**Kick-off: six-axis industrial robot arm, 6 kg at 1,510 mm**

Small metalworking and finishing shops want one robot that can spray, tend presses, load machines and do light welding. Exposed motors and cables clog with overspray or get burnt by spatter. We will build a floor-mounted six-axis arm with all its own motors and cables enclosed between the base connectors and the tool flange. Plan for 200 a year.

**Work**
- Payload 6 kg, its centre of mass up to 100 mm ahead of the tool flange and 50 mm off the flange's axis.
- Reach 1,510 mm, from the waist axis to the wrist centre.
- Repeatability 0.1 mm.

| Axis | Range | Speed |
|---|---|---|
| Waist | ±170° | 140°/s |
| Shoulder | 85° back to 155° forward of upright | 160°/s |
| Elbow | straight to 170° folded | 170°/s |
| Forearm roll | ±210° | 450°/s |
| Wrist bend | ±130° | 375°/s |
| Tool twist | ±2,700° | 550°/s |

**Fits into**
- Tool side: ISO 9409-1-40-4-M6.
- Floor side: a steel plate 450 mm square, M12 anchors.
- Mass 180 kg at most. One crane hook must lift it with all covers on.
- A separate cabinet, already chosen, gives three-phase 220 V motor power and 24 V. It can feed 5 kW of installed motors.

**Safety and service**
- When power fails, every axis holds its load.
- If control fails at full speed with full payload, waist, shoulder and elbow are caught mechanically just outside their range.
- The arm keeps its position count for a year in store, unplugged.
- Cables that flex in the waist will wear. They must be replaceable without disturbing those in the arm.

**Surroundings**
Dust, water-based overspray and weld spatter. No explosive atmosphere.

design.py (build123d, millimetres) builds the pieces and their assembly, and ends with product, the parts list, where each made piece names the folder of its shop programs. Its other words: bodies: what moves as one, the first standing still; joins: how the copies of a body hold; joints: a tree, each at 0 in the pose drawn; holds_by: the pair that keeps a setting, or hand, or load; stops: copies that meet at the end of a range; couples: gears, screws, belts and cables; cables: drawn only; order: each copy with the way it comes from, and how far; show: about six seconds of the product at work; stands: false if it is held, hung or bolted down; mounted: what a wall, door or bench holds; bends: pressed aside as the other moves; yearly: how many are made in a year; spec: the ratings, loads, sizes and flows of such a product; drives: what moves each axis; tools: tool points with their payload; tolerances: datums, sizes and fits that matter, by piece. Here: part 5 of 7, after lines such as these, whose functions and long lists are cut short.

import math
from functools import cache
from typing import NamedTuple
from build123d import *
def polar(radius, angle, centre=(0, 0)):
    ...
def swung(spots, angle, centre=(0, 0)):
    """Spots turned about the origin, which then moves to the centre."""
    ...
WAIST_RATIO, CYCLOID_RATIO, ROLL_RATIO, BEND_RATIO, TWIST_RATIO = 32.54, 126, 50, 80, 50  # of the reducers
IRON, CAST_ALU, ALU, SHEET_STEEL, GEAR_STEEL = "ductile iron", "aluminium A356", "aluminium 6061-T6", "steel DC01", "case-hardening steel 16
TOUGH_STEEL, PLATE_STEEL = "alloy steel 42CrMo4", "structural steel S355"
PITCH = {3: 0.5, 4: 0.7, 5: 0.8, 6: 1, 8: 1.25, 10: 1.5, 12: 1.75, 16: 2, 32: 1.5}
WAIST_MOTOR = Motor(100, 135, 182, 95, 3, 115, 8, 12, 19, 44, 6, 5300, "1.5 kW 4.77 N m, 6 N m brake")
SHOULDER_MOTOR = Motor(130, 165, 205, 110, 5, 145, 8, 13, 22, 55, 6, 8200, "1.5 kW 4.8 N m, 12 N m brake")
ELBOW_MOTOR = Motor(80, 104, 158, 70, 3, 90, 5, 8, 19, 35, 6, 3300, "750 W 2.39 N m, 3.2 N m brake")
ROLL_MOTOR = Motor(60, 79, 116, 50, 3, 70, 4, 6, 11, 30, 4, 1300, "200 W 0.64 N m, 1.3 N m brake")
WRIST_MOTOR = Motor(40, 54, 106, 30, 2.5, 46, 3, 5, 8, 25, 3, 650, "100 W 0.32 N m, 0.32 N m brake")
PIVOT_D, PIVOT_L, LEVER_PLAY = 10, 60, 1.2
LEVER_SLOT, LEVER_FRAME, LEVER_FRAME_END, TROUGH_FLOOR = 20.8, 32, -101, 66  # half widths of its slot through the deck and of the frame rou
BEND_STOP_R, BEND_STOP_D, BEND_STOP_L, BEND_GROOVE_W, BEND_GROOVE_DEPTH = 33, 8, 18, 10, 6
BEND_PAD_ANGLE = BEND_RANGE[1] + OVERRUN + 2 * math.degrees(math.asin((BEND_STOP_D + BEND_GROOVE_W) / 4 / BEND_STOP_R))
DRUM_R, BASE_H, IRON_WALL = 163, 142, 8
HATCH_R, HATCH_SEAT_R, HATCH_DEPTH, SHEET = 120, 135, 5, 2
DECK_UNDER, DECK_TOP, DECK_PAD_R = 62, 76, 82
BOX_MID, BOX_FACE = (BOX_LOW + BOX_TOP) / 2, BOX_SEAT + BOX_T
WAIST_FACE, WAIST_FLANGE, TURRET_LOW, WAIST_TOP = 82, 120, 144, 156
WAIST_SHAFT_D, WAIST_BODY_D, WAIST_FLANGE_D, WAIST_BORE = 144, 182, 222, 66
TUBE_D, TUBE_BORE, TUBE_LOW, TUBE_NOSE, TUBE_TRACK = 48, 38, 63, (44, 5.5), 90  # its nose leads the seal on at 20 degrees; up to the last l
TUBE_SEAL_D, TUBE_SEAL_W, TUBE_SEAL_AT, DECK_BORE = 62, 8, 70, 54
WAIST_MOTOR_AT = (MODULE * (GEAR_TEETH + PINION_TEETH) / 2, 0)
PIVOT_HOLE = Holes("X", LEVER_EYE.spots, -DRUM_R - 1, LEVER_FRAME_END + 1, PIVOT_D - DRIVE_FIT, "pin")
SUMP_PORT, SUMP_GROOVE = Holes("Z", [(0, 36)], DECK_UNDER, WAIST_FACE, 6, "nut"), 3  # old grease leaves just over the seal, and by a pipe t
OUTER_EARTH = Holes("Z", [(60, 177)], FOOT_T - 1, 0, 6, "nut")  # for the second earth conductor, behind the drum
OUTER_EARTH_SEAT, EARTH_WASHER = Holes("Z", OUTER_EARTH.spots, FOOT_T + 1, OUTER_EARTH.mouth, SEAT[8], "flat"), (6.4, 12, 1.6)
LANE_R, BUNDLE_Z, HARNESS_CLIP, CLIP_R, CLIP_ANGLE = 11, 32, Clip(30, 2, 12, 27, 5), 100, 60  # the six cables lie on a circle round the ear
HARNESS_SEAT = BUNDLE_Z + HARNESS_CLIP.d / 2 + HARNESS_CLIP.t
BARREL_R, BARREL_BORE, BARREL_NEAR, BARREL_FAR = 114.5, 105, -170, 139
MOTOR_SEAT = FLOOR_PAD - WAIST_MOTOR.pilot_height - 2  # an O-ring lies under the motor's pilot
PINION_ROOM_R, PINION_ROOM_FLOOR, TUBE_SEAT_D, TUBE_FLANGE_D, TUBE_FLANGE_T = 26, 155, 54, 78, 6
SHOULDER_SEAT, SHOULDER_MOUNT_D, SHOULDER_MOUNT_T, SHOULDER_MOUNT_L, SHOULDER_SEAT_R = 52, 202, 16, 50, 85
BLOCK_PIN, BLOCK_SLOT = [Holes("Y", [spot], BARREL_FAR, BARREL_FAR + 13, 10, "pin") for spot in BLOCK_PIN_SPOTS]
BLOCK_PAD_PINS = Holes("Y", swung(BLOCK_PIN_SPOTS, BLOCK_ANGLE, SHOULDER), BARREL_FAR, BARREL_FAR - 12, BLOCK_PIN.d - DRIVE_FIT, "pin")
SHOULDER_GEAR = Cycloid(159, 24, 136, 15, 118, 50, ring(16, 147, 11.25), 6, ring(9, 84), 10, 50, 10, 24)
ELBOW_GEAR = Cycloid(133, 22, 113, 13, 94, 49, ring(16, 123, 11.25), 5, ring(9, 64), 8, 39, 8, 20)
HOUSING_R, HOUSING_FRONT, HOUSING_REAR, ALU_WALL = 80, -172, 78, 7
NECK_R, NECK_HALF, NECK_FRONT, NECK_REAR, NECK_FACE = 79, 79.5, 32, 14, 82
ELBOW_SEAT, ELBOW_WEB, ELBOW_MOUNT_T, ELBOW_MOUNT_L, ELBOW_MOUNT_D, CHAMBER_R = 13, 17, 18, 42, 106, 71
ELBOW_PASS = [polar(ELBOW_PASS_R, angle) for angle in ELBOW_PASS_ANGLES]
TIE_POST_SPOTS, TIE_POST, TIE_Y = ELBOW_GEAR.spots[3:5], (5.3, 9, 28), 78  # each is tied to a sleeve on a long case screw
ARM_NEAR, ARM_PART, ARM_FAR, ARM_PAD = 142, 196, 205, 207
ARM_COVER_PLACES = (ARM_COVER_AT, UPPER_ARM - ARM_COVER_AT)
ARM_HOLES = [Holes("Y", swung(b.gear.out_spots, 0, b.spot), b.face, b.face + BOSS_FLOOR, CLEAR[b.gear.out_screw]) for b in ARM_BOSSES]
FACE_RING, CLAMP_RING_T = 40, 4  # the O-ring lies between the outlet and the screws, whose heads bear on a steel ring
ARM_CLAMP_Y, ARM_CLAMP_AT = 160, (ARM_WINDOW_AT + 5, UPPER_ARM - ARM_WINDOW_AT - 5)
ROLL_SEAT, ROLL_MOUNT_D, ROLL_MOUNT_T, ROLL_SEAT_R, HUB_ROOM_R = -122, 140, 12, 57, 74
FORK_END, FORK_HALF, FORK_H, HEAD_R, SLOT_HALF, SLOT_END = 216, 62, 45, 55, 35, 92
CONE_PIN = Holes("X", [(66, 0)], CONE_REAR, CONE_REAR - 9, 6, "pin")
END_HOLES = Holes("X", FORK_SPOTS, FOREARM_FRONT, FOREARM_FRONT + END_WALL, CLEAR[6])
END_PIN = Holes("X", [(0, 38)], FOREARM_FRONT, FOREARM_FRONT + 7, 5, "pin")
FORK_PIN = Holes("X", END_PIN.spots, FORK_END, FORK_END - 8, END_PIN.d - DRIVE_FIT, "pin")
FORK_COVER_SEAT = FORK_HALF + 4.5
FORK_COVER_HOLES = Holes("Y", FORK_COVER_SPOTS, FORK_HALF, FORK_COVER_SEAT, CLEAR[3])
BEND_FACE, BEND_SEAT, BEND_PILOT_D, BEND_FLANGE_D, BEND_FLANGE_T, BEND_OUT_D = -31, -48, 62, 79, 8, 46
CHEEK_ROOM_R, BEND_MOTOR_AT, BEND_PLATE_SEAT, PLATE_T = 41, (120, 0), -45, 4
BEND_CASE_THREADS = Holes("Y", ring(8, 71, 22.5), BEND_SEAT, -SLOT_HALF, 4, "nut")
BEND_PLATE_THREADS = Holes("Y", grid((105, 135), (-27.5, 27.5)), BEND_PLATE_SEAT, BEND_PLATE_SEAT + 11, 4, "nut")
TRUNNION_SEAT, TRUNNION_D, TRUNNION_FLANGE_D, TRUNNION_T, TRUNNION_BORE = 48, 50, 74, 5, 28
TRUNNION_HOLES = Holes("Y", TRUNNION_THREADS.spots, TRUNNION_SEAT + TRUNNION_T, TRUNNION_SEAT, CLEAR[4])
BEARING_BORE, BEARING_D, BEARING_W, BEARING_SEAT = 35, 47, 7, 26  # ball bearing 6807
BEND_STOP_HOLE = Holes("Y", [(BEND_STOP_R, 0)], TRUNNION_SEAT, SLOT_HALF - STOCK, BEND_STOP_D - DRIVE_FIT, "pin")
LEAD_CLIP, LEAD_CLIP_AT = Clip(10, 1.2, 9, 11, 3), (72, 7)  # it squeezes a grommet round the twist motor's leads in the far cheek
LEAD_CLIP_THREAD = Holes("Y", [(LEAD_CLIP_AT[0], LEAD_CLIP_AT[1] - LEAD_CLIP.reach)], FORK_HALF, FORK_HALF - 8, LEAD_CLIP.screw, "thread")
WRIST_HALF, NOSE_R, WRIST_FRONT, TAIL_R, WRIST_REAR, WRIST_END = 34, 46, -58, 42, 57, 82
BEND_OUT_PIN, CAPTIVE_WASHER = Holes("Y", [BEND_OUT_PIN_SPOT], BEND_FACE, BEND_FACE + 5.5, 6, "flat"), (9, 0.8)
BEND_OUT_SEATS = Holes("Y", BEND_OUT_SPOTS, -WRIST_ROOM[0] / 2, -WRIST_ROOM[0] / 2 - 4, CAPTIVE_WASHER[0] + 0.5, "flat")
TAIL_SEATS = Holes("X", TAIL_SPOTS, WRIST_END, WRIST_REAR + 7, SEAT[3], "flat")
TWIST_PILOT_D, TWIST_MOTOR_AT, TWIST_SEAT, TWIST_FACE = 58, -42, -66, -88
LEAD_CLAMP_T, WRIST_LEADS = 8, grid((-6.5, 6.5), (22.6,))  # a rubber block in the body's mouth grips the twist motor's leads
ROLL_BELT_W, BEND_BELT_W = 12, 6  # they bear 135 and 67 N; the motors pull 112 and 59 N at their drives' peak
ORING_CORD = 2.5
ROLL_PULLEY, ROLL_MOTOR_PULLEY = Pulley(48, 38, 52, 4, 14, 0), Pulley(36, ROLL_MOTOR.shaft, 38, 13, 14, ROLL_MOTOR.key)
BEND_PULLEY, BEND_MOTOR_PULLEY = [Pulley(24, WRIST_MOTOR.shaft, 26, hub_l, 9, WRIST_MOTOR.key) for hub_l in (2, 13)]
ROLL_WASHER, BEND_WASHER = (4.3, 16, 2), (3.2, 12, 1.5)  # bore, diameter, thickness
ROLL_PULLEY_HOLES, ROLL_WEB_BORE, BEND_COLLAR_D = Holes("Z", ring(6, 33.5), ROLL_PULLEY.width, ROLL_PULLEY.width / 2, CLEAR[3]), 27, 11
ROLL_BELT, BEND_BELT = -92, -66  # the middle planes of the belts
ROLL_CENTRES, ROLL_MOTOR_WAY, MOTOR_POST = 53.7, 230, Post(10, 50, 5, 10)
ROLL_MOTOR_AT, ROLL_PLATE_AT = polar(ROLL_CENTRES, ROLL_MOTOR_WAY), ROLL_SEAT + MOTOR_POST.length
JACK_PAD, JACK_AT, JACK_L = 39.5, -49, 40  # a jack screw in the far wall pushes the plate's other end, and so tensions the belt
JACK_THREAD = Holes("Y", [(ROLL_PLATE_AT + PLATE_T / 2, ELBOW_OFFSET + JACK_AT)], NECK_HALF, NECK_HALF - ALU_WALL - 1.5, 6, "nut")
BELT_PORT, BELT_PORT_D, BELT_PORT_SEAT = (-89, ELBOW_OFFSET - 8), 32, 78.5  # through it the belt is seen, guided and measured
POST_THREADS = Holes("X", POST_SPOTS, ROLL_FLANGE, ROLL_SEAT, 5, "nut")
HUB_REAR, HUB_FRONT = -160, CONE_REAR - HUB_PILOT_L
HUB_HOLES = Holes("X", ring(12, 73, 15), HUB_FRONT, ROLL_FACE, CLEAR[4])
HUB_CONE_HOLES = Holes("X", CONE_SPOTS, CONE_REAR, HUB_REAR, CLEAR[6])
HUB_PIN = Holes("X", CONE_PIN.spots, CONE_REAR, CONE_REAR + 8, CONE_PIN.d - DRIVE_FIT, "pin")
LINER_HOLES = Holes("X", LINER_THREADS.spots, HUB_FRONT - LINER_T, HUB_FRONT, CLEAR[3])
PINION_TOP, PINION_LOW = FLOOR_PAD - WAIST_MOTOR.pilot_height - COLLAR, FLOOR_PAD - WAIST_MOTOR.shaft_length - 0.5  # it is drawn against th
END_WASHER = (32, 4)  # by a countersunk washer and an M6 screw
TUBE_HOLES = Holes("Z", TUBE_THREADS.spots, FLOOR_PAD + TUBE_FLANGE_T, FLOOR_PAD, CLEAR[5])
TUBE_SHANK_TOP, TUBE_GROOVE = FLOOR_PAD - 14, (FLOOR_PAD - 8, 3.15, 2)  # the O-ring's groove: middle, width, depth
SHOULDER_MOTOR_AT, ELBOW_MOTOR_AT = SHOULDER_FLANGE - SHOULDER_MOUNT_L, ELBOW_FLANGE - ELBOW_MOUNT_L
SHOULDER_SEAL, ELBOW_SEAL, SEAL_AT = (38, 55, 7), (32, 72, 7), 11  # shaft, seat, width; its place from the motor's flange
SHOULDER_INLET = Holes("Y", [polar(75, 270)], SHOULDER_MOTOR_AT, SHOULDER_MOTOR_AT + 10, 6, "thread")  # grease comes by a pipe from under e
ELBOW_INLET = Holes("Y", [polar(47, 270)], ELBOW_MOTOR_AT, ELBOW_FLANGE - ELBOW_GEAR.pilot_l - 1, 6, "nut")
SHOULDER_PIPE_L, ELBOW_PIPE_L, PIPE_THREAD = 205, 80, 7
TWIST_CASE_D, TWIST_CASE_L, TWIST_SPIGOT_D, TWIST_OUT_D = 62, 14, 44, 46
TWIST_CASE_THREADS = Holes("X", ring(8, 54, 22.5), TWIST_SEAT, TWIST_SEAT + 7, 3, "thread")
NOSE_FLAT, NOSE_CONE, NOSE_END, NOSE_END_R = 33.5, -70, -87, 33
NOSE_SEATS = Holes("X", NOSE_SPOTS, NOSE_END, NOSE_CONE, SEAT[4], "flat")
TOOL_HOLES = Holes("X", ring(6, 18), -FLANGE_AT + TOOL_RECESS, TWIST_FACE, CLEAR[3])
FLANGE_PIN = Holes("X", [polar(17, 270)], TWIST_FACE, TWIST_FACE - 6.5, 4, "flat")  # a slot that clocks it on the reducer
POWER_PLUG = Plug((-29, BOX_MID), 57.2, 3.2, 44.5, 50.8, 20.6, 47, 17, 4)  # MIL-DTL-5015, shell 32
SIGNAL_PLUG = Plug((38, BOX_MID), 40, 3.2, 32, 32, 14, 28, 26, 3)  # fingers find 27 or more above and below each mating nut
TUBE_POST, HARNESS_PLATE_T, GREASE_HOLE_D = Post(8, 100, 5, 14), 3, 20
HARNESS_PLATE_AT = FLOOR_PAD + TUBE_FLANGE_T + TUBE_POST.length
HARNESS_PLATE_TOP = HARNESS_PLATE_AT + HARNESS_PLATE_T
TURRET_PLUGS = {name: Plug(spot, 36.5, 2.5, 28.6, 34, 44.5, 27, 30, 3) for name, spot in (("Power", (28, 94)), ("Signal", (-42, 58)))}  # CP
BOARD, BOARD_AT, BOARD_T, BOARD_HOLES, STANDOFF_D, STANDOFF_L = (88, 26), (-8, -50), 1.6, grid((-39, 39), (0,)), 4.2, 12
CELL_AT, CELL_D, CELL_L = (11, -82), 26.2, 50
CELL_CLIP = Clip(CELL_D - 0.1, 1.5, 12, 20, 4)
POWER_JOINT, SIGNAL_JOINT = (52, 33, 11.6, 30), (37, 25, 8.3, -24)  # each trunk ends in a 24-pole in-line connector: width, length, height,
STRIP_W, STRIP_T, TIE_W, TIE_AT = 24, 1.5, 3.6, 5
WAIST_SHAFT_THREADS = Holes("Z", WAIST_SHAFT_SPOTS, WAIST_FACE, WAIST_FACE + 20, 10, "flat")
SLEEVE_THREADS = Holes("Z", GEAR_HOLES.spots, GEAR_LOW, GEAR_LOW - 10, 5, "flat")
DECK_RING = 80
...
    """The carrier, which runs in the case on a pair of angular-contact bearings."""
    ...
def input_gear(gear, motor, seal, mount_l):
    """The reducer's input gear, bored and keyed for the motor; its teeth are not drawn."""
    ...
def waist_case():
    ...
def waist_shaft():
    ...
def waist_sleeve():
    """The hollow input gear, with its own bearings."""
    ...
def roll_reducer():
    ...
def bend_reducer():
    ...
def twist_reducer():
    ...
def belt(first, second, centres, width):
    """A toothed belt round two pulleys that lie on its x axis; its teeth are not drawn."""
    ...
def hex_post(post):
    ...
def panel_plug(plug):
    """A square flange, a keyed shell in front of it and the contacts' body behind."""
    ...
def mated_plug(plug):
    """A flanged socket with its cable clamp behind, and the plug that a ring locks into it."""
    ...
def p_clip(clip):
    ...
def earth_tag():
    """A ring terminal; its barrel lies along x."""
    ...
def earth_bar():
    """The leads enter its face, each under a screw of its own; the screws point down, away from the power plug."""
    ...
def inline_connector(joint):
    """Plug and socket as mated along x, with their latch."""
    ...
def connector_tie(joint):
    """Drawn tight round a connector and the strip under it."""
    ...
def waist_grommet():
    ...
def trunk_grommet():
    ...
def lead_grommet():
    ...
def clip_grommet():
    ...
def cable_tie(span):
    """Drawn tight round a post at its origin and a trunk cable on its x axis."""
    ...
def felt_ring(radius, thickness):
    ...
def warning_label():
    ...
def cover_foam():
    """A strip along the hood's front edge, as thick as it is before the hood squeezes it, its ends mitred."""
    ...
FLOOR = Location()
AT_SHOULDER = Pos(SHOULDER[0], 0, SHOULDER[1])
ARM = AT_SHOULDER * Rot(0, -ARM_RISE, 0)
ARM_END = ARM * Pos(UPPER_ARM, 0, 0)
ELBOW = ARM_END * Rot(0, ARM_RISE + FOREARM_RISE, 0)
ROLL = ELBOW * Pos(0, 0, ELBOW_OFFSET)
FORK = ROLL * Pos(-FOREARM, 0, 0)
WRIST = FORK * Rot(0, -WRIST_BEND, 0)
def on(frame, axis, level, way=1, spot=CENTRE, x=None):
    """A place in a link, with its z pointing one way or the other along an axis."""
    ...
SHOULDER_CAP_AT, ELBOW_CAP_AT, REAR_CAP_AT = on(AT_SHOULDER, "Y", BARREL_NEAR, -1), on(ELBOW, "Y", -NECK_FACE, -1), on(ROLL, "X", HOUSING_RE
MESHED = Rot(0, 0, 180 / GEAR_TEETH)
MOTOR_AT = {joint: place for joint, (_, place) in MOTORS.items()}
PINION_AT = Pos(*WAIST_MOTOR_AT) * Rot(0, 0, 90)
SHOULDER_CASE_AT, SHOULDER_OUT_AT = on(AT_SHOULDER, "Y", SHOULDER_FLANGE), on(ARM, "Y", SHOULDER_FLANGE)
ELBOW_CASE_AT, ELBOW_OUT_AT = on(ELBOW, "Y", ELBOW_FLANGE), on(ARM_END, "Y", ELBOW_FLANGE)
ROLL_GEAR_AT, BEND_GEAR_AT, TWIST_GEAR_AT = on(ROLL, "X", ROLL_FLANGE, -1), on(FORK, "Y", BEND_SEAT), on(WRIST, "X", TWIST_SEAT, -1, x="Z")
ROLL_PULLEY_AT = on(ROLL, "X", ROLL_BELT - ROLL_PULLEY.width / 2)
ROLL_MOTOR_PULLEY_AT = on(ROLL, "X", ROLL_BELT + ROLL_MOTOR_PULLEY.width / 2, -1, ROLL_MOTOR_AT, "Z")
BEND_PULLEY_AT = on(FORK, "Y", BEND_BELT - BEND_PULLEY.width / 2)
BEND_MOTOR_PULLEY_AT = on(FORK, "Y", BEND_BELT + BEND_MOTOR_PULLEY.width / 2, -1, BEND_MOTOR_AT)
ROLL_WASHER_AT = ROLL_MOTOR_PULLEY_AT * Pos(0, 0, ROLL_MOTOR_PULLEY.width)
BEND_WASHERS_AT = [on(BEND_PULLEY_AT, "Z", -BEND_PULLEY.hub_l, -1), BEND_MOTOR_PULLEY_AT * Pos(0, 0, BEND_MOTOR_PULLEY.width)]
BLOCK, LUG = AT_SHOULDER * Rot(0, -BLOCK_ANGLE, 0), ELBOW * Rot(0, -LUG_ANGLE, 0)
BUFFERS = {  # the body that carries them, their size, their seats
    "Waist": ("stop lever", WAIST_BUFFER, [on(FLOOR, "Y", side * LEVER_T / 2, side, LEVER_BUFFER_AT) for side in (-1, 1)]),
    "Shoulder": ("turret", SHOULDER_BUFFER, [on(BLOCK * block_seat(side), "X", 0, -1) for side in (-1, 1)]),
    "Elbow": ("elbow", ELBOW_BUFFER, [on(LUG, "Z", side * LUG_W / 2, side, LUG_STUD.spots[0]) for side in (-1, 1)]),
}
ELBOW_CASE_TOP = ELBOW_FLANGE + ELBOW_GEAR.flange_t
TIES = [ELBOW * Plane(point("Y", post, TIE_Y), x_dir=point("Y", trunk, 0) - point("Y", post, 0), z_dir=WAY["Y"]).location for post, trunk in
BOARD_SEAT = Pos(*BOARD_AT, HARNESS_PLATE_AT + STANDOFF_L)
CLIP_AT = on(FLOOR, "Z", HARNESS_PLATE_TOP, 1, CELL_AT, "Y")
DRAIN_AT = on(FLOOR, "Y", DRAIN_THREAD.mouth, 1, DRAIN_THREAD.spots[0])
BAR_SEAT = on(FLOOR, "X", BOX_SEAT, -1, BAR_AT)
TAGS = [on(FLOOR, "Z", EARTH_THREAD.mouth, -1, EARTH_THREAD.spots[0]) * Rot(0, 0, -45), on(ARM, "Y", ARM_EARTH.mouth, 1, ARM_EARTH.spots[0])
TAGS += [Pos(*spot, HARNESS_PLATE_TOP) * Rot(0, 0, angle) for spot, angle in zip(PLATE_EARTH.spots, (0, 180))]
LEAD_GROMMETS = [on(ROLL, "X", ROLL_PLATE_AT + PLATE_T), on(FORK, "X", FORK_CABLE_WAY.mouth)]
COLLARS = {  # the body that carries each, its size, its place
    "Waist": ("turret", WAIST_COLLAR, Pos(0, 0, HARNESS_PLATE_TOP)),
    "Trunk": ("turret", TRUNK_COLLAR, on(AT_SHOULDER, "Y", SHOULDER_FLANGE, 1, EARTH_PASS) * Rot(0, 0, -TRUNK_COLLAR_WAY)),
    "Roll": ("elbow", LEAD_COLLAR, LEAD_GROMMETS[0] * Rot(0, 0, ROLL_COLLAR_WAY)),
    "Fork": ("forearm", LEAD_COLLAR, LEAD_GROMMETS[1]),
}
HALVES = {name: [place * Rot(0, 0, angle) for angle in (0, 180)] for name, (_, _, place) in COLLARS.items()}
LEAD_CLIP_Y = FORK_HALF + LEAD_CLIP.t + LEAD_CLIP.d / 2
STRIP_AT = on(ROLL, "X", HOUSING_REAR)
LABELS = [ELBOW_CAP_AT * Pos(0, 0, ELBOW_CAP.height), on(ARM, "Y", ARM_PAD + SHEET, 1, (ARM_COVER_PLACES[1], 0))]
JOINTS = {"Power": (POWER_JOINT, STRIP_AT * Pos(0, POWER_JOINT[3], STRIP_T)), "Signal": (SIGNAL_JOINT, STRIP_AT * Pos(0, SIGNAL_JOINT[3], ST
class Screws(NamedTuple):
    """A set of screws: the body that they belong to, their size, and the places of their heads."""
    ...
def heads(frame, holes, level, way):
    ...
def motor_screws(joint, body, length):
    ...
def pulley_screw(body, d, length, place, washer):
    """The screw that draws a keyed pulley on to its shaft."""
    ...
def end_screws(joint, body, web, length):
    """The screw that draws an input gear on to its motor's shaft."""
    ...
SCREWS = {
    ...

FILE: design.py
    "Jack screw": Screws("elbow", 6, JACK_L, heads(ELBOW, JACK_THREAD, JACK_PAD + JACK_L, 1), "ISO4026"),
    "Roll motor pulley screw": pulley_screw("roll rotor", end_screw(ROLL_MOTOR), 10, ROLL_WASHER_AT, ROLL_WASHER),
    "Roll pulley screw": Screws("roll input", ROLL_IN_THREADS.d, 12, heads(ROLL_PULLEY_AT, ROLL_PULLEY_HOLES, ROLL_PULLEY.width, 1)),
    "Hub screw": Screws("forearm", 4, 16, heads(ROLL, HUB_HOLES, HUB_FRONT, -1)),
    "Liner screw": Screws("forearm", 3, 10, heads(ROLL, LINER_HOLES, LINER_HOLES.mouth, -1)),
    "Cone screw": Screws("forearm", 6, 30, heads(ROLL, HUB_CONE_HOLES, HUB_REAR, 1)),
    "Fork screw": Screws("forearm", 6, 25, heads(ROLL, END_HOLES, END_HOLES.end, 1)),
    "Bend case screw": Screws("forearm", 4, 20, heads(FORK, BEND_CASE_THREADS, BEND_SEAT - BEND_FLANGE_T, -1)),
    "Bend motor screw": motor_screws("Bend", "forearm", 8),
    "Bend plate screw": Screws("forearm", 4, 12, heads(FORK, BEND_PLATE_THREADS, BEND_PLATE_SEAT - PLATE_T, -1)),
    "Bend motor pulley screw": pulley_screw("bend rotor", end_screw(WRIST_MOTOR), 8, BEND_WASHERS_AT[1], BEND_WASHER),
    "Bend pulley screw": pulley_screw("bend input", BEND_IN_THREAD.d, 8, BEND_WASHERS_AT[0], BEND_WASHER),
    "Trunnion screw": Screws("forearm", 4, 10, heads(FORK, TRUNNION_HOLES, TRUNNION_HOLES.mouth, 1)),
    "Lead clip screw": Screws("forearm", LEAD_CLIP.screw, 8, heads(FORK, LEAD_CLIP_THREAD, FORK_HALF + 2 * LEAD_CLIP.t, 1)),
    "Belt cover screw": Screws("forearm", 3, 10, heads(FORK, FORK_COVER_HOLES, -FORK_COVER_SEAT, -1)),
    "Lead cover screw": Screws("forearm", 3, 10, heads(FORK, FORK_COVER_HOLES, FORK_COVER_SEAT, 1)),
    "Bend output screw": Screws("wrist", 4, 12, heads(WRIST, BEND_OUT_SEATS, BEND_OUT_SEATS.end, 1), "ISO10644"),
    "Twist motor screw": motor_screws("Twist", "wrist", 10),
    "Twist input screw": end_screws("Twist", "twist rotor", 5, 10),

    "Twist case screw": Screws("wrist", 3, 20, heads(WRIST, TWIST_CASE_THREADS, TWIST_SEAT - TWIST_CASE_L, -1)),
    "Nose screw": Screws("wrist", 4, 20, heads(WRIST, NOSE_SEATS, NOSE_CONE, -1)),
    "Wrist cap screw": Screws("wrist", 3, 12, heads(WRIST, TAIL_SEATS, TAIL_SEATS.end, 1)),
    "Tool flange screw": Screws("flange", 3, 16, heads(WRIST, TOOL_HOLES, TOOL_HOLES.mouth, -1)),
}


def screws(name):
    _, d, length, places, standard = SCREWS[name]
    screw = {"ISO4762": cap_screw, "ISO7380": button_screw, "ISO4026": set_screw, "ISO10642": sunk_screw, "ISO10644": washer_screw}[standard](d, length)
    return [place * screw for place in places]


# ---------------------------------------------------------------- Dowels: body, diameter, length, places, the piece that they are driven into


def output_dowel(gear, place, into):
    return "upper arm", gear.pin, gear.pin_l, heads(place, cycloid_pin(gear), cycloid_pin(gear).end, 1), into


DOWELS = {
    "Lever pivot": ("base", PIVOT_D, PIVOT_L, heads(FLOOR, PIVOT_HOLE, LEVER_FRAME_END - 1, -1), "Base-1"),
    "Stop block dowel": ("turret", BLOCK_PIN.d, 24, heads(FLOOR, BLOCK_PAD_PINS, BLOCK_PAD_PINS.end, 1), "Turret-1"),
    "Shoulder dowel": output_dowel(SHOULDER_GEAR, SHOULDER_OUT_AT, "Shoulder reducer output-1"),
    "Elbow dowel": output_dowel(ELBOW_GEAR, ELBOW_OUT_AT, "Elbow reducer output-1"),
    "Hub dowel": ("forearm", CONE_PIN.d, 16, heads(ROLL, HUB_PIN, HUB_PIN.end, -1), "Forearm hub-1"),
    "Fork dowel": ("forearm", END_PIN.d, 14, heads(FORK, FORK_PIN, FORK_PIN.end, 1), "Fork-1"),
    "Bend stop dowel": ("forearm", BEND_STOP_D, BEND_STOP_L, heads(FORK, BEND_STOP_HOLE, TRUNNION_SEAT, -1), "Fork-1"),
    # These two are not driven, which spares the wrist's small crossed-roller bearings. Each is shut in between two blind holes
    "Bend dowel": ("wrist", BEND_OUT_PIN.d, 12, heads(WRIST, BEND_OUT_PIN, BEND_SEAT + BEND_OUT_PIN_HOLE.end, 1), None),
    "Tool flange dowel": ("flange", FLANGE_PIN.d, 12, heads(WRIST, FLANGE_PIN, TWIST_FACE + 6, -1), None),
}


def dowels(name):
    _, d, length, places, _ = DOWELS[name]
    pin = dowel(d, length)
    return [place * pin for place in places]


def connector_ties(name):
    joint, place = JOINTS[name]
    tie = connector_tie(joint)
    return [place * Pos(side * TIE_AT, 0, 0) * tie for side in (-1, 1)]


def buffers(joint, part):
    _, buffer, places = BUFFERS[joint]
    shape = part(buffer)
    return [place * shape for place in places]


# ---------------------------------------------------------------- O-rings: body, bore, place
# Covers, caps, box and hatch are bedded in liquid gasket, which is left undrawn

RING_SIZES = {"Waist case O-ring": 175, "Guide tube O-ring": 49, "Shoulder case O-ring": 130, "Elbow case O-ring": 107}  # these are stretched by 1.5 to 2 % into their grooves, and cling there
O_RINGS = {
    "Deck O-ring": ("base", DECK_RING, Pos(0, 0, WAIST_FACE + 1)),
    "Waist case O-ring": ("turret", WAIST_BODY_D - 4, Pos(0, 0, TURRET_LOW + 6)),
    "Waist motor O-ring": ("turret", WAIST_MOTOR.pilot - 2 * ORING_CORD, Pos(*WAIST_MOTOR_AT, MOTOR_SEAT + 1)),
    "Guide tube O-ring": ("turret", TUBE_SEAT_D - 4, Pos(0, 0, TUBE_GROOVE[0])),
    "Shoulder case O-ring": ("turret", SHOULDER_GEAR.body_d - 4, SHOULDER_CASE_AT * Pos(0, 0, -SHOULDER_GEAR.pilot_l / 2)),
    "Shoulder face O-ring": ("upper arm", FACE_RING, SHOULDER_OUT_AT * Pos(0, 0, SHOULDER_GEAR.face - 1)),
    "Elbow case O-ring": ("elbow", ELBOW_GEAR.body_d - 4, ELBOW_CASE_AT * Pos(0, 0, -ELBOW_GEAR.pilot_l / 2)),
    "Elbow face O-ring": ("upper arm", FACE_RING, ELBOW_OUT_AT * Pos(0, 0, ELBOW_GEAR.face - 1)),
}


def fitted_ring(name):
    _, bore, place = O_RINGS[name]
    return place * o_ring(bore)


# ---------------------------------------------------------------- Felt strips that close the running gaps: body, inner radius, thickness, place, the piece that they are stuck to

FELTS = {
    "Waist felt": ("base", 154.5, 2.5, Pos(0, 0, BASE_H), "Base-1"),
    "Shoulder felt": ("turret", 106, 2.5, on(AT_SHOULDER, "Y", BARREL_FAR), "Turret-1"),
    "Elbow felt": ("elbow", 71.5, 4, on(ELBOW, "Y", NECK_FACE), "Elbow housing-1"),
    "Roll felt": ("elbow", 74.5, 2.5, on(ROLL, "X", HOUSING_FRONT, -1), "Elbow housing-1"),
}


def fitted_felt(name):
    _, radius, thickness, place, _ = FELTS[name]
    return place * felt_ring(radius, thickness)


if __name__ == "__main__":
    tie, grommet_of_leads, tag = cable_tie(math.dist(TIE_POST_SPOTS[0], ELBOW_PASS[0])), lead_grommet(), earth_tag()
    arm_cover, cable_clamp, fork_cover = make_arm_cover(), make_cable_clamp(), make_fork_cover()
    waist_collar, trunk_collar, lead_collar = make_waist_collar(), make_trunk_collar(), make_lead_collar()
    motor_post, tube_post, standoff, pad = hex_post(MOTOR_POST), hex_post(TUBE_POST), sleeve(3, STANDOFF_D, STANDOFF_L), dowel(BEND_GROOVE_W, BEND_GROOVE_DEPTH)
    shoulder_drive, elbow_drive = (SHOULDER_GEAR, SHOULDER_MOTOR, SHOULDER_SEAL, SHOULDER_MOUNT_L), (ELBOW_GEAR, ELBOW_MOTOR, ELBOW_SEAL, ELBOW_MOUNT_L)
    roll_gear, bend_gear, twist_gear = roll_reducer(), bend_reducer(), twist_reducer()
    assembly = Compound(children=[
        FLOOR * make_base(),  # Base-1
        Pos(0, 0, HATCH_DEPTH - SHEET) * make_base_hatch(),  # Base hatch-1
        FLOOR * make_connector_box(),  # Connector box-1
        on(FLOOR, "X", BOX_FACE, 1, POWER_PLUG.spot, "Z") * panel_plug(POWER_PLUG),  # Power plug-1
        on(FLOOR, "X", BOX_FACE, 1, SIGNAL_PLUG.spot, "Z") * panel_plug(SIGNAL_PLUG),  # Signal plug-1
        BAR_SEAT * earth_bar(),  # Earth bar-1
        *[place * tag for place in TAGS],  # Earth tag
        Pos(*OUTER_EARTH.spots[0], OUTER_EARTH.mouth) * sleeve(*EARTH_WASHER),  # Earth washer-1
        Rot(0, 0, CLIP_ANGLE) * on(FLOOR, "Z", HARNESS_SEAT, -1, (CLIP_R, 0)) * p_clip(HARNESS_CLIP),  # Harness clip-1
        Pos(0, 0, TUBE_SEAL_AT) * lip_seal(TUBE_D, TUBE_SEAL_D, TUBE_SEAL_W),  # Waist seal-1
        Pos(*SUMP_PORT.spots[0], DECK_UNDER) * drain_elbow(),  # Drain elbow-1
        DRAIN_AT * drain_pipe(),  # Drain pipe-1
        FLOOR * make_stop_lever(),  # Stop lever-1
        BLOCK * make_stop_block(),  # Stop block-1
        LUG * make_stop_lug(),  # Stop lug-1
        *buffers("Waist", buffer_pad),  # Waist buffer
        *buffers("Waist", buffer_foot),  # Waist buffer foot
        *buffers("Shoulder", buffer_pad),  # Shoulder buffer
        *buffers("Shoulder", buffer_foot),  # Shoulder buffer foot
        *buffers("Elbow", buffer_pad),  # Elbow buffer
        *buffers("Elbow", buffer_foot),  # Elbow buffer foot
        FLOOR * waist_case(),  # Waist reducer case-1
        FLOOR * waist_shaft(),  # Waist reducer output-1
        MESHED * waist_sleeve(),  # Waist reducer input-1
        MESHED * make_centre_gear(),  # Centre gear-1
        PINION_AT * make_waist_pinion(),  # Waist pinion-1
        PINION_AT * Pos(0, 0, PINION_LOW - END_WASHER[1]) * end_washer(),  # Pinion washer-1
        FLOOR * make_turret(),  # Turret-1
        FLOOR * make_guide_tube(),  # Guide tube-1
        *[place * tube_post for place in heads(FLOOR, TUBE_HOLES, TUBE_HOLES.mouth, 1)],  # Tube post
        Pos(0, 0, HARNESS_PLATE_AT) * make_harness_plate(),  # Harness plate-1
        *[Pos(*spot, HARNESS_PLATE_AT) * standoff for spot in swung(BOARD_HOLES, 0, BOARD_AT)],  # Standoff
        BOARD_SEAT * make_battery_board(),  # Battery board-1
        CLIP_AT * p_clip(CELL_CLIP),  # Cell clip-1
        on(CLIP_AT, "Y", -CELL_L / 2, 1, (0, CELL_CLIP.d / 2 + CELL_CLIP.t)) * dowel(CELL_D, CELL_L),  # Backup cell-1
        COLLARS["Waist"][2] * waist_grommet(),  # Waist grommet-1
        *[place * waist_collar for place in HALVES["Waist"]],  # Waist collar
        Pos(*TURRET_PLUGS["Power"].spot, HARNESS_PLATE_TOP) * mated_plug(TURRET_PLUGS["Power"]),  # Turret power plug-1
        Pos(*TURRET_PLUGS["Signal"].spot, HARNESS_PLATE_TOP) * mated_plug(TURRET_PLUGS["Signal"]),  # Turret signal plug-1
        FLOOR * cover_foam(),  # Cover foam-1
        FLOOR * make_turret_cover(),  # Turret cover-1
        SHOULDER_CAP_AT * make_shoulder_cap(),  # Shoulder cap-1
        AT_SHOULDER * make_shoulder_mount(),  # Shoulder mount-1
        AT_SHOULDER * make_seal_carrier(),  # Seal carrier-1
        COLLARS["Trunk"][2] * trunk_grommet(),  # Trunk grommet-1
        *[place * trunk_collar for place in HALVES["Trunk"]],  # Trunk collar
        AT_SHOULDER * make_coil_drum(),  # Coil drum-1
        on(AT_SHOULDER, "Y", SHOULDER_MOTOR_AT, -1, SHOULDER_INLET.spots[0]) * grease_pipe(SHOULDER_PIPE_L),  # Shoulder grease pipe-1
        MOTOR_AT["Shoulder"] * Pos(0, 0, SEAL_AT) * lip_seal(*SHOULDER_SEAL),  # Shoulder seal-1
        SHOULDER_CASE_AT * cycloid_case(SHOULDER_GEAR),  # Shoulder reducer case-1
        SHOULDER_OUT_AT * cycloid_output(*shoulder_drive),  # Shoulder reducer output-1
        SHOULDER_CASE_AT * input_gear(*shoulder_drive),  # Shoulder reducer input-1
        ARM * make_upper_arm(),  # Upper arm-1
        on(ARM, "Y", ARM_HOLES[0].end) * make_shoulder_clamp_ring(),  # Shoulder clamp ring-1
        on(ARM_END, "Y", ARM_HOLES[1].end) * make_elbow_clamp_ring(),  # Elbow clamp ring-1
        *[on(ARM, "Y", ARM_PAD, 1, (x, 0)) * arm_cover for x in ARM_COVER_PLACES],  # Arm cover
        *[on(ARM, "Y", ARM_CLAMP_Y, 1, (x, 0), "Z") * cable_clamp for x in ARM_CLAMP_AT],  # Cable clamp
        ELBOW * make_elbow_housing(),  # Elbow housing-1
        ELBOW_CAP_AT * make_elbow_cap(),  # Elbow cap-1
        REAR_CAP_AT * make_rear_cover(),  # Rear cover-1
        *[place * warning_label() for place in LABELS],  # Warning label
        STRIP_AT * make_connector_strip(),  # Connector strip-1
        JOINTS["Power"][1] * inline_connector(POWER_JOINT),  # Power connector-1
        JOINTS["Signal"][1] * inline_connector(SIGNAL_JOINT),  # Signal connector-1
        *connector_ties("Power"),  # Power connector tie
        *connector_ties("Signal"),  # Signal connector tie
        on(ELBOW, "Y", BELT_PORT_SEAT, 1, BELT_PORT) * port_plug(),  # Belt port plug-1
        ELBOW * make_elbow_mount(),  # Elbow mount-1
        on(ELBOW, "Y", ELBOW_MOTOR_AT, -1, ELBOW_INLET.spots[0]) * grease_pipe(ELBOW_PIPE_L),  # Elbow grease pipe-1
        *[on(ELBOW, "Y", ELBOW_CASE_TOP, 1, spot) * sleeve(*TIE_POST) for spot in TIE_POST_SPOTS],  # Tie post
        *[place * tie for place in TIES],  # Cable tie
        MOTOR_AT["Elbow"] * Pos(0, 0, SEAL_AT) * lip_seal(*ELBOW_SEAL),  # Elbow seal-1
        ELBOW_CASE_AT * cycloid_case(ELBOW_GEAR),  # Elbow reducer case-1
        ELBOW_OUT_AT * cycloid_output(*elbow_drive),  # Elbow reducer output-1
        ELBOW_CASE_AT * input_gear(*elbow_drive),  # Elbow reducer input-1
        ROLL * make_roll_mount(),  # Roll mount-1
        ROLL_GEAR_AT * roll_gear[0],  # Roll reducer case-1
        ROLL_GEAR_AT * roll_gear[1],  # Roll reducer output-1
        ROLL_GEAR_AT * roll_gear[2],  # Roll reducer input-1
        *[place * motor_post for place in heads(ROLL, POST_THREADS, ROLL_SEAT, 1)],  # Motor post
        on(ROLL, "X", ROLL_PLATE_AT) * make_roll_motor_plate(),  # Roll motor plate-1
        ROLL_PULLEY_AT * make_roll_pulley(),  # Roll pulley-1
        ROLL_MOTOR_PULLEY_AT * make_roll_motor_pulley(),  # Roll motor pulley-1
        ROLL_WASHER_AT * sleeve(*ROLL_WASHER),  # Roll washer-1
        on(ROLL, "X", ROLL_BELT) * Rot(0, 0, ROLL_MOTOR_WAY) * belt(ROLL_PULLEY, ROLL_MOTOR_PULLEY, ROLL_CENTRES, ROLL_BELT_W),  # Roll belt-1
        ROLL * make_forearm_hub(),  # Forearm hub-1
        ROLL * make_roll_liner(),  # Roll liner-1
        ROLL * make_forearm_tube(),  # Forearm tube-1
        FORK * make_fork(),  # Fork-1
        *[place * grommet_of_leads for place in LEAD_GROMMETS],  # Lead grommet
        *[place * lead_collar for place in HALVES["Roll"] + HALVES["Fork"]],  # Lead collar
        *[FORK * Rot(angle, 0, 0) * fork_cover for angle in (180, 0)],  # Fork cover
        BEND_GEAR_AT * bend_gear[0],  # Bend reducer case-1
        on(WRIST, "Y", BEND_SEAT) * bend_gear[1],  # Bend reducer output-1
        BEND_GEAR_AT * bend_gear[2],  # Bend reducer input-1
        on(FORK, "Y", BEND_PLATE_SEAT, -1) * make_bend_motor_plate(),  # Bend motor plate-1
        BEND_PULLEY_AT * make_bend_pulley(),  # Bend pulley-1
        BEND_MOTOR_PULLEY_AT * make_bend_motor_pulley(),  # Bend motor pulley-1
        *[place * sleeve(*BEND_WASHER) for place in BEND_WASHERS_AT],  # Bend washer
        on(FORK, "Y", BEND_BELT) * belt(BEND_PULLEY, BEND_MOTOR_PULLEY, BEND_MOTOR_AT[0], BEND_BELT_W),  # Bend belt-1
        FORK * make_trunnion(),  # Trunnion-1
        on(FORK, "Y", TRUNNION_SEAT + TRUNNION_T) * trunnion_bush(),  # Trunnion bush-1
        on(FORK, "Y", FORK_HALF, 1, LEAD_CLIP_AT, "Z") * p_clip(LEAD_CLIP),  # Lead clip-1
        on(FORK, "X", LEAD_CLIP_AT[0] - LEAD_CLIP.width / 2, 1, (LEAD_CLIP_Y, LEAD_CLIP_AT[1]), "Z") * clip_grommet(),  # Clip grommet-1
        on(FORK, "Y", BEARING_SEAT) * sleeve(BEARING_BORE, BEARING_BORE + 4, BEARING_W),  # Wrist bearing inner ring-1
        on(FORK, "Y", BEARING_SEAT) * sleeve(BEARING_BORE + 4.1, BEARING_D, BEARING_W),  # Wrist bearing outer ring-1
        WRIST * make_wrist_body(),  # Wrist body-1
        *[on(WRIST, "Y", WRIST_HALF - BEND_GROOVE_DEPTH, 1, polar(BEND_STOP_R, side * BEND_PAD_ANGLE)) * pad for side in (-1, 1)],  # Bend pad
        on(WRIST, "X", WRIST_REAR - LEAD_CLAMP_T) * make_lead_clamp(),  # Lead clamp-1
        WRIST * make_wrist_cap(),  # Wrist cap-1
        WRIST * make_twist_mount(),  # Twist mount-1
        TWIST_GEAR_AT * twist_gear[0],  # Twist reducer case-1
        on(WRIST, "X", TWIST_SEAT, -1) * twist_gear[1],  # Twist reducer output-1
        TWIST_GEAR_AT * twist_gear[2],  # Twist reducer input-1
        WRIST * make_nose(),  # Nose-1
        WRIST * make_tool_flange(),  # Tool flange-1
        MOTOR_AT["Waist"] * motor_stator(WAIST_MOTOR),  # Waist stator-1
        MOTOR_AT["Waist"] * motor_rotor(WAIST_MOTOR),  # Waist rotor-1
        MOTOR_AT["Waist"] * motor_brake(WAIST_MOTOR),  # Waist brake-1
        MOTOR_AT["Waist"] * motor_encoder(WAIST_MOTOR),  # Waist encoder-1
        MOTOR_AT["Shoulder"] * motor_stator(SHOULDER_MOTOR),  # Shoulder stator-1
        MOTOR_AT["Shoulder"] * motor_rotor(SHOULDER_MOTOR),  # Shoulder rotor-1
        MOTOR_AT["Shoulder"] * motor_brake(SHOULDER_MOTOR),  # Shoulder brake-1
        MOTOR_AT["Shoulder"] * motor_encoder(SHOULDER_MOTOR),  # Shoulder encoder-1
        MOTOR_AT["Elbow"] * motor_stator(ELBOW_MOTOR),  # Elbow stator-1
        MOTOR_AT["Elbow"] * motor_rotor(ELBOW_MOTOR),  # Elbow rotor-1
        MOTOR_AT["Elbow"] * motor_brake(ELBOW_MOTOR),  # Elbow brake-1
        MOTOR_AT["Elbow"] * motor_encoder(ELBOW_MOTOR),  # Elbow encoder-1
        MOTOR_AT["Roll"] * motor_stator(ROLL_MOTOR),  # Roll stator-1
        MOTOR_AT["Roll"] * motor_rotor(ROLL_MOTOR),  # Roll rotor-1
        MOTOR_AT["Roll"] * motor_brake(ROLL_MOTOR),  # Roll brake-1
        MOTOR_AT["Roll"] * motor_encoder(ROLL_MOTOR),  # Roll encoder-1
        MOTOR_AT["Bend"] * motor_stator(WRIST_MOTOR),  # Bend stator-1
        MOTOR_AT["Bend"] * motor_rotor(WRIST_MOTOR),  # Bend rotor-1
        MOTOR_AT["Bend"] * motor_brake(WRIST_MOTOR),  # Bend brake-1
        MOTOR_AT["Bend"] * motor_encoder(WRIST_MOTOR),  # Bend encoder-1
        MOTOR_AT["Twist"] * motor_stator(WRIST_MOTOR),  # Twist stator-1
        MOTOR_AT["Twist"] * motor_rotor(WRIST_MOTOR),  # Twist rotor-1
        MOTOR_AT["Twist"] * motor_brake(WRIST_MOTOR),  # Twist brake-1
        MOTOR_AT["Twist"] * motor_encoder(WRIST_MOTOR),  # Twist encoder-1
        fitted_felt("Waist felt"),  # Waist felt-1
        fitted_felt("Shoulder felt"),  # Shoulder felt-1
        fitted_felt("Elbow felt"),  # Elbow felt-1
        fitted_felt("Roll felt"),  # Roll felt-1
        fitted_ring("Waist motor O-ring"),  # Waist motor O-ring-1
        fitted_ring("Deck O-ring"),  # Deck O-ring-1
        fitted_ring("Waist case O-ring"),  # Waist case O-ring-1
        fitted_ring("Guide tube O-ring"),  # Guide tube O-ring-1
        fitted_ring("Shoulder case O-ring"),  # Shoulder case O-ring-1
        fitted_ring("Shoulder face O-ring"),  # Shoulder face O-ring-1
        fitted_ring("Elbow case O-ring"),  # Elbow case O-ring-1
        fitted_ring("Elbow face O-ring"),  # Elbow face O-ring-1
        *dowels("Lever pivot"),  # Lever pivot
        *dowels("Stop block dowel"),  # Stop block dowel
        *dowels("Shoulder dowel"),  # Shoulder dowel
        *dowels("Elbow dowel"),  # Elbow dowel
        *dowels("Hub dowel"),  # Hub dowel
        *dowels("Fork dowel"),  # Fork dowel
        *dowels("Bend stop dowel"),  # Bend stop dowel
        *dowels("Bend dowel"),  # Bend dowel
        *dowels("Tool flange dowel"),  # Tool flange dowel
        *screws("Hatch screw"),  # Hatch screw
        *screws("Box screw"),  # Box screw
        *screws("Power plug screw"),  # Power plug screw
        *screws("Signal plug screw"),  # Signal plug screw
        *screws("Earth bar screw"),  # Earth bar screw
        *screws("Harness clip screw"),  # Harness clip screw
        *screws("Earth screw"),  # Earth screw
        *screws("Outer earth screw"),  # Outer earth screw
        *screws("Deck screw"),  # Deck screw
        *screws("Drain plug"),  # Drain plug
        *screws("Centre gear screw"),  # Centre gear screw
        *screws("Pinion screw"),  # Pinion screw
        *screws("Waist case screw"),  # Waist case screw
        *screws("Striker screw"),  # Striker screw
        *screws("Harness plate screw"),  # Harness plate screw
        *screws("Trunk collar screw"),  # Trunk collar screw
        *screws("Roll collar screw"),  # Roll collar screw
        *screws("Fork collar screw"),  # Fork collar screw
        *screws("Waist cross screw"),  # Waist cross screw
        *screws("Trunk cross screw"),  # Trunk cross screw
        *screws("Roll cross screw"),  # Roll cross screw
        *screws("Fork cross screw"),  # Fork cross screw
        *screws("Turret plug screw"),  # Turret plug screw
        *screws("Plate earth screw"),  # Plate earth screw
        *screws("Coil drum screw"),  # Coil drum screw
        *screws("Board screw"),  # Board screw
        *screws("Cell clip screw"),  # Cell clip screw
        *screws("Waist grease plug"),  # Waist grease plug
        *screws("Waist motor screw"),  # Waist motor screw
        *screws("Turret cover screw"),  # Turret cover screw
        *screws("Shoulder motor screw"),  # Shoulder motor screw
        *screws("Shoulder input screw"),  # Shoulder input screw
        *screws("Shoulder case screw"),  # Shoulder case screw
        *screws("Shoulder mount screw"),  # Shoulder mount screw
        *screws("Shoulder cap screw"),  # Shoulder cap screw
        *screws("Stop block screw"),  # Stop block screw
        *screws("Shoulder output screw"),  # Shoulder output screw
        *screws("Elbow output screw"),  # Elbow output screw
        *screws("Arm grease plug"),  # Arm grease plug
        *screws("Arm earth screw"),  # Arm earth screw
        *screws("Cable clamp screw"),  # Cable clamp screw
        *screws("Arm cover screw"),  # Arm cover screw
        *screws("Elbow motor screw"),  # Elbow motor screw

        *screws("Elbow input screw"),  # Elbow input screw
        *screws("Elbow case screw"),  # Elbow case screw
        *screws("Tie post screw"),  # Tie post screw
        *screws("Stop lug screw"),  # Stop lug screw
        *screws("Lifting plug"),  # Lifting plug
        *screws("Elbow cap screw"),  # Elbow cap screw
        *screws("Rear cover screw"),  # Rear cover screw
        *screws("Strip screw"),  # Strip screw
        *screws("Roll case screw"),  # Roll case screw
        *screws("Roll mount screw"),  # Roll mount screw
        *screws("Roll motor screw"),  # Roll motor screw
        *screws("Roll plate screw"),  # Roll plate screw
        *screws("Jack screw"),  # Jack screw
        *screws("Roll motor pulley screw"),  # Roll motor pulley screw
        *screws("Roll pulley screw"),  # Roll pulley screw
        *screws("Hub screw"),  # Hub screw
        *screws("Liner screw"),  # Liner screw
        *screws("Cone screw"),  # Cone screw
        *screws("Fork screw"),  # Fork screw
        *screws("Bend case screw"),  # Bend case screw
        *screws("Bend motor screw"),  # Bend motor screw
        *screws("Bend plate screw"),  # Bend plate screw
        *screws("Bend motor pulley screw"),  # Bend motor pulley screw
        *screws("Bend pulley screw"),  # Bend pulley screw
        *screws("Trunnion screw"),  # Trunnion screw
        *screws("Lead clip screw"),  # Lead clip screw
        *screws("Belt cover screw"),  # Belt cover screw
        *screws("Lead cover screw"),  # Lead cover screw
        *screws("Bend output screw"),  # Bend output screw
        *screws("Twist motor screw"),  # Twist motor screw
        *screws("Twist input screw"),  # Twist input screw
        *screws("Twist case screw"),  # Twist case screw
        *screws("Nose screw"),  # Nose screw
        *screws("Wrist cap screw"),  # Wrist cap screw
        *screws("Tool flange screw"),  # Tool flange screw
    ])


# ---------------------------------------------------------------- What the pieces are

BLUE, GREY = "#1010d8 paint", "#8c8580 paint"
# The foundry delivers the aluminium castings heat-treated to T6
MADE = {
    (IRON, GREY): ["Base"],
    (IRON, BLUE): ["Turret"],
    (CAST_ALU, BLUE): ["Turret cover", "Shoulder cap", "Upper arm", "Elbow housing", "Elbow cap", "Rear cover", "Forearm tube", "Fork", "Fork cover", "Wrist body", "Wrist cap"],
    (SHEET_STEEL, GREY): ["Base hatch", "Connector box"],
    (SHEET_STEEL, BLUE): ["Arm cover"],
    (SHEET_STEEL, "zinc steel"): ["Cable clamp", "Roll motor plate", "Bend motor plate", "Harness plate", "Connector strip"],
    (PLATE_STEEL, "blackened steel"): ["Shoulder clamp ring", "Elbow clamp ring"],
    (GEAR_STEEL, "steel"): ["Centre gear", "Waist pinion"],
    ("steel C45", "blackened steel"): ["Guide tube", "Shoulder mount", "Trunnion"],
    (TOUGH_STEEL, "blackened steel"): ["Stop lever"],
    ("steel C45", BLUE): ["Tool flange", "Stop block", "Stop lug"],
    (ALU, "aluminium"): ["Seal carrier", "Elbow mount", "Roll mount", "Forearm hub", "Roll pulley", "Roll motor pulley", "Bend pulley", "Bend motor pulley", "Waist collar", "Trunk collar", "Lead collar"],
    (ALU, BLUE): ["Twist mount", "Nose"],
    ("acetal (POM)", "white plastic"): ["Roll liner"],
    ("PA6", "white plastic"): ["Coil drum"],
    ("rubber NBR", "black rubber"): ["Lead clamp"],
    ("FR4", "green plastic"): ["Battery board"],
}
REDUCERS = {  # name, grams of its parts, tapped holes of the output and of the input
    "Waist": (f"hollow cycloidal reducer, RV-50C class, {WAIST_RATIO}:1, 490 N m, with main bearings and seal", (6100, 7550, 950), WAIST_SHAFT_THREADS, SLEEVE_THREADS),
    "Shoulder": (f"cycloidal reducer, RV-42N class, {CYCLOID_RATIO}:1, 412 N m, with main bearings and seal", (1900, 4000, 400), cycloid_threads(SHOULDER_GEAR), None),
    "Elbow": (f"cycloidal reducer, RV-25N class, {CYCLOID_RATIO}:1, 245 N m, with main bearings and seal", (1250, 2320, 230), cycloid_threads(ELBOW_GEAR), None),
    "Roll": (f"hollow strain wave reducer, size 25, {ROLL_RATIO}:1, 39 N m, with crossed-roller bearing and seals", (700, 820, 380), ROLL_OUT_THREADS, ROLL_IN_THREADS),
    "Bend": (f"strain wave reducer with keyed input shaft, size 17, {BEND_RATIO}:1, 22 N m, with crossed-roller bearing and seals", (330, 200, 70), BEND_OUT_THREADS, BEND_IN_THREAD),
    "Twist": (f"flat strain wave reducer, size 17, {TWIST_RATIO}:1, 11 N m, with crossed-roller bearing and seals", (150, 210, 60), TWIST_OUT_THREADS, None),
}
TIGHTENED = {  # class, and torque in N m. Where a head or a thread is in aluminium, the torque is what the aluminium bears
    "Deck screw": (12.9, 73), "Waist case screw": (12.9, 73), "Striker screw": (12.9, 250), "Stop block screw": (12.9, 120), "Shoulder mount screw": (12.9, 35), "Shoulder case screw": (12.9, 15),
    "Shoulder output screw": (12.9, 73), "Elbow output screw": (12.9, 37), "Elbow case screw": (12.9, 7), "Tie post screw": (12.9, 7), "Bend output screw": (12.9, 4), "Tool flange screw": (12.9, 2.2),
    "Stop lug screw": (8.8, 18), "Cone screw": (8.8, 7), "Fork screw": (8.8, 7), "Roll mount screw": (8.8, 5), "Elbow motor screw": (8.8, 4), "Roll case screw": (8.8, 2.7), "Hub screw": (8.8, 2.7),
    "Bend case screw": (8.8, 2.7), "Nose screw": (8.8, 2.7), "Twist case screw": (8.8, 1.1), "Roll pulley screw": (8.8, 1.1),
}
REDUCER_PARTS, MOTOR_SHARES = ("case", "output", "input"), {"stator": 0.55, "rotor": 0.22, "brake": 0.18, "encoder": 0.05}


def tapped(holes, male=False):
    return [{"male": male, "d": holes.d, "pitch": PITCH[holes.d], "from": list(point(holes.axis, spot, holes.mouth)), "to": list(point(holes.axis, spot, holes.end))} for spot in holes.spots] if holes else []


def bought(name, material, finish, grams, threads=()):
    return {"bought": name, "material": material, "finish": finish, "grams": round(grams), **({"threads": threads} if threads else {})}
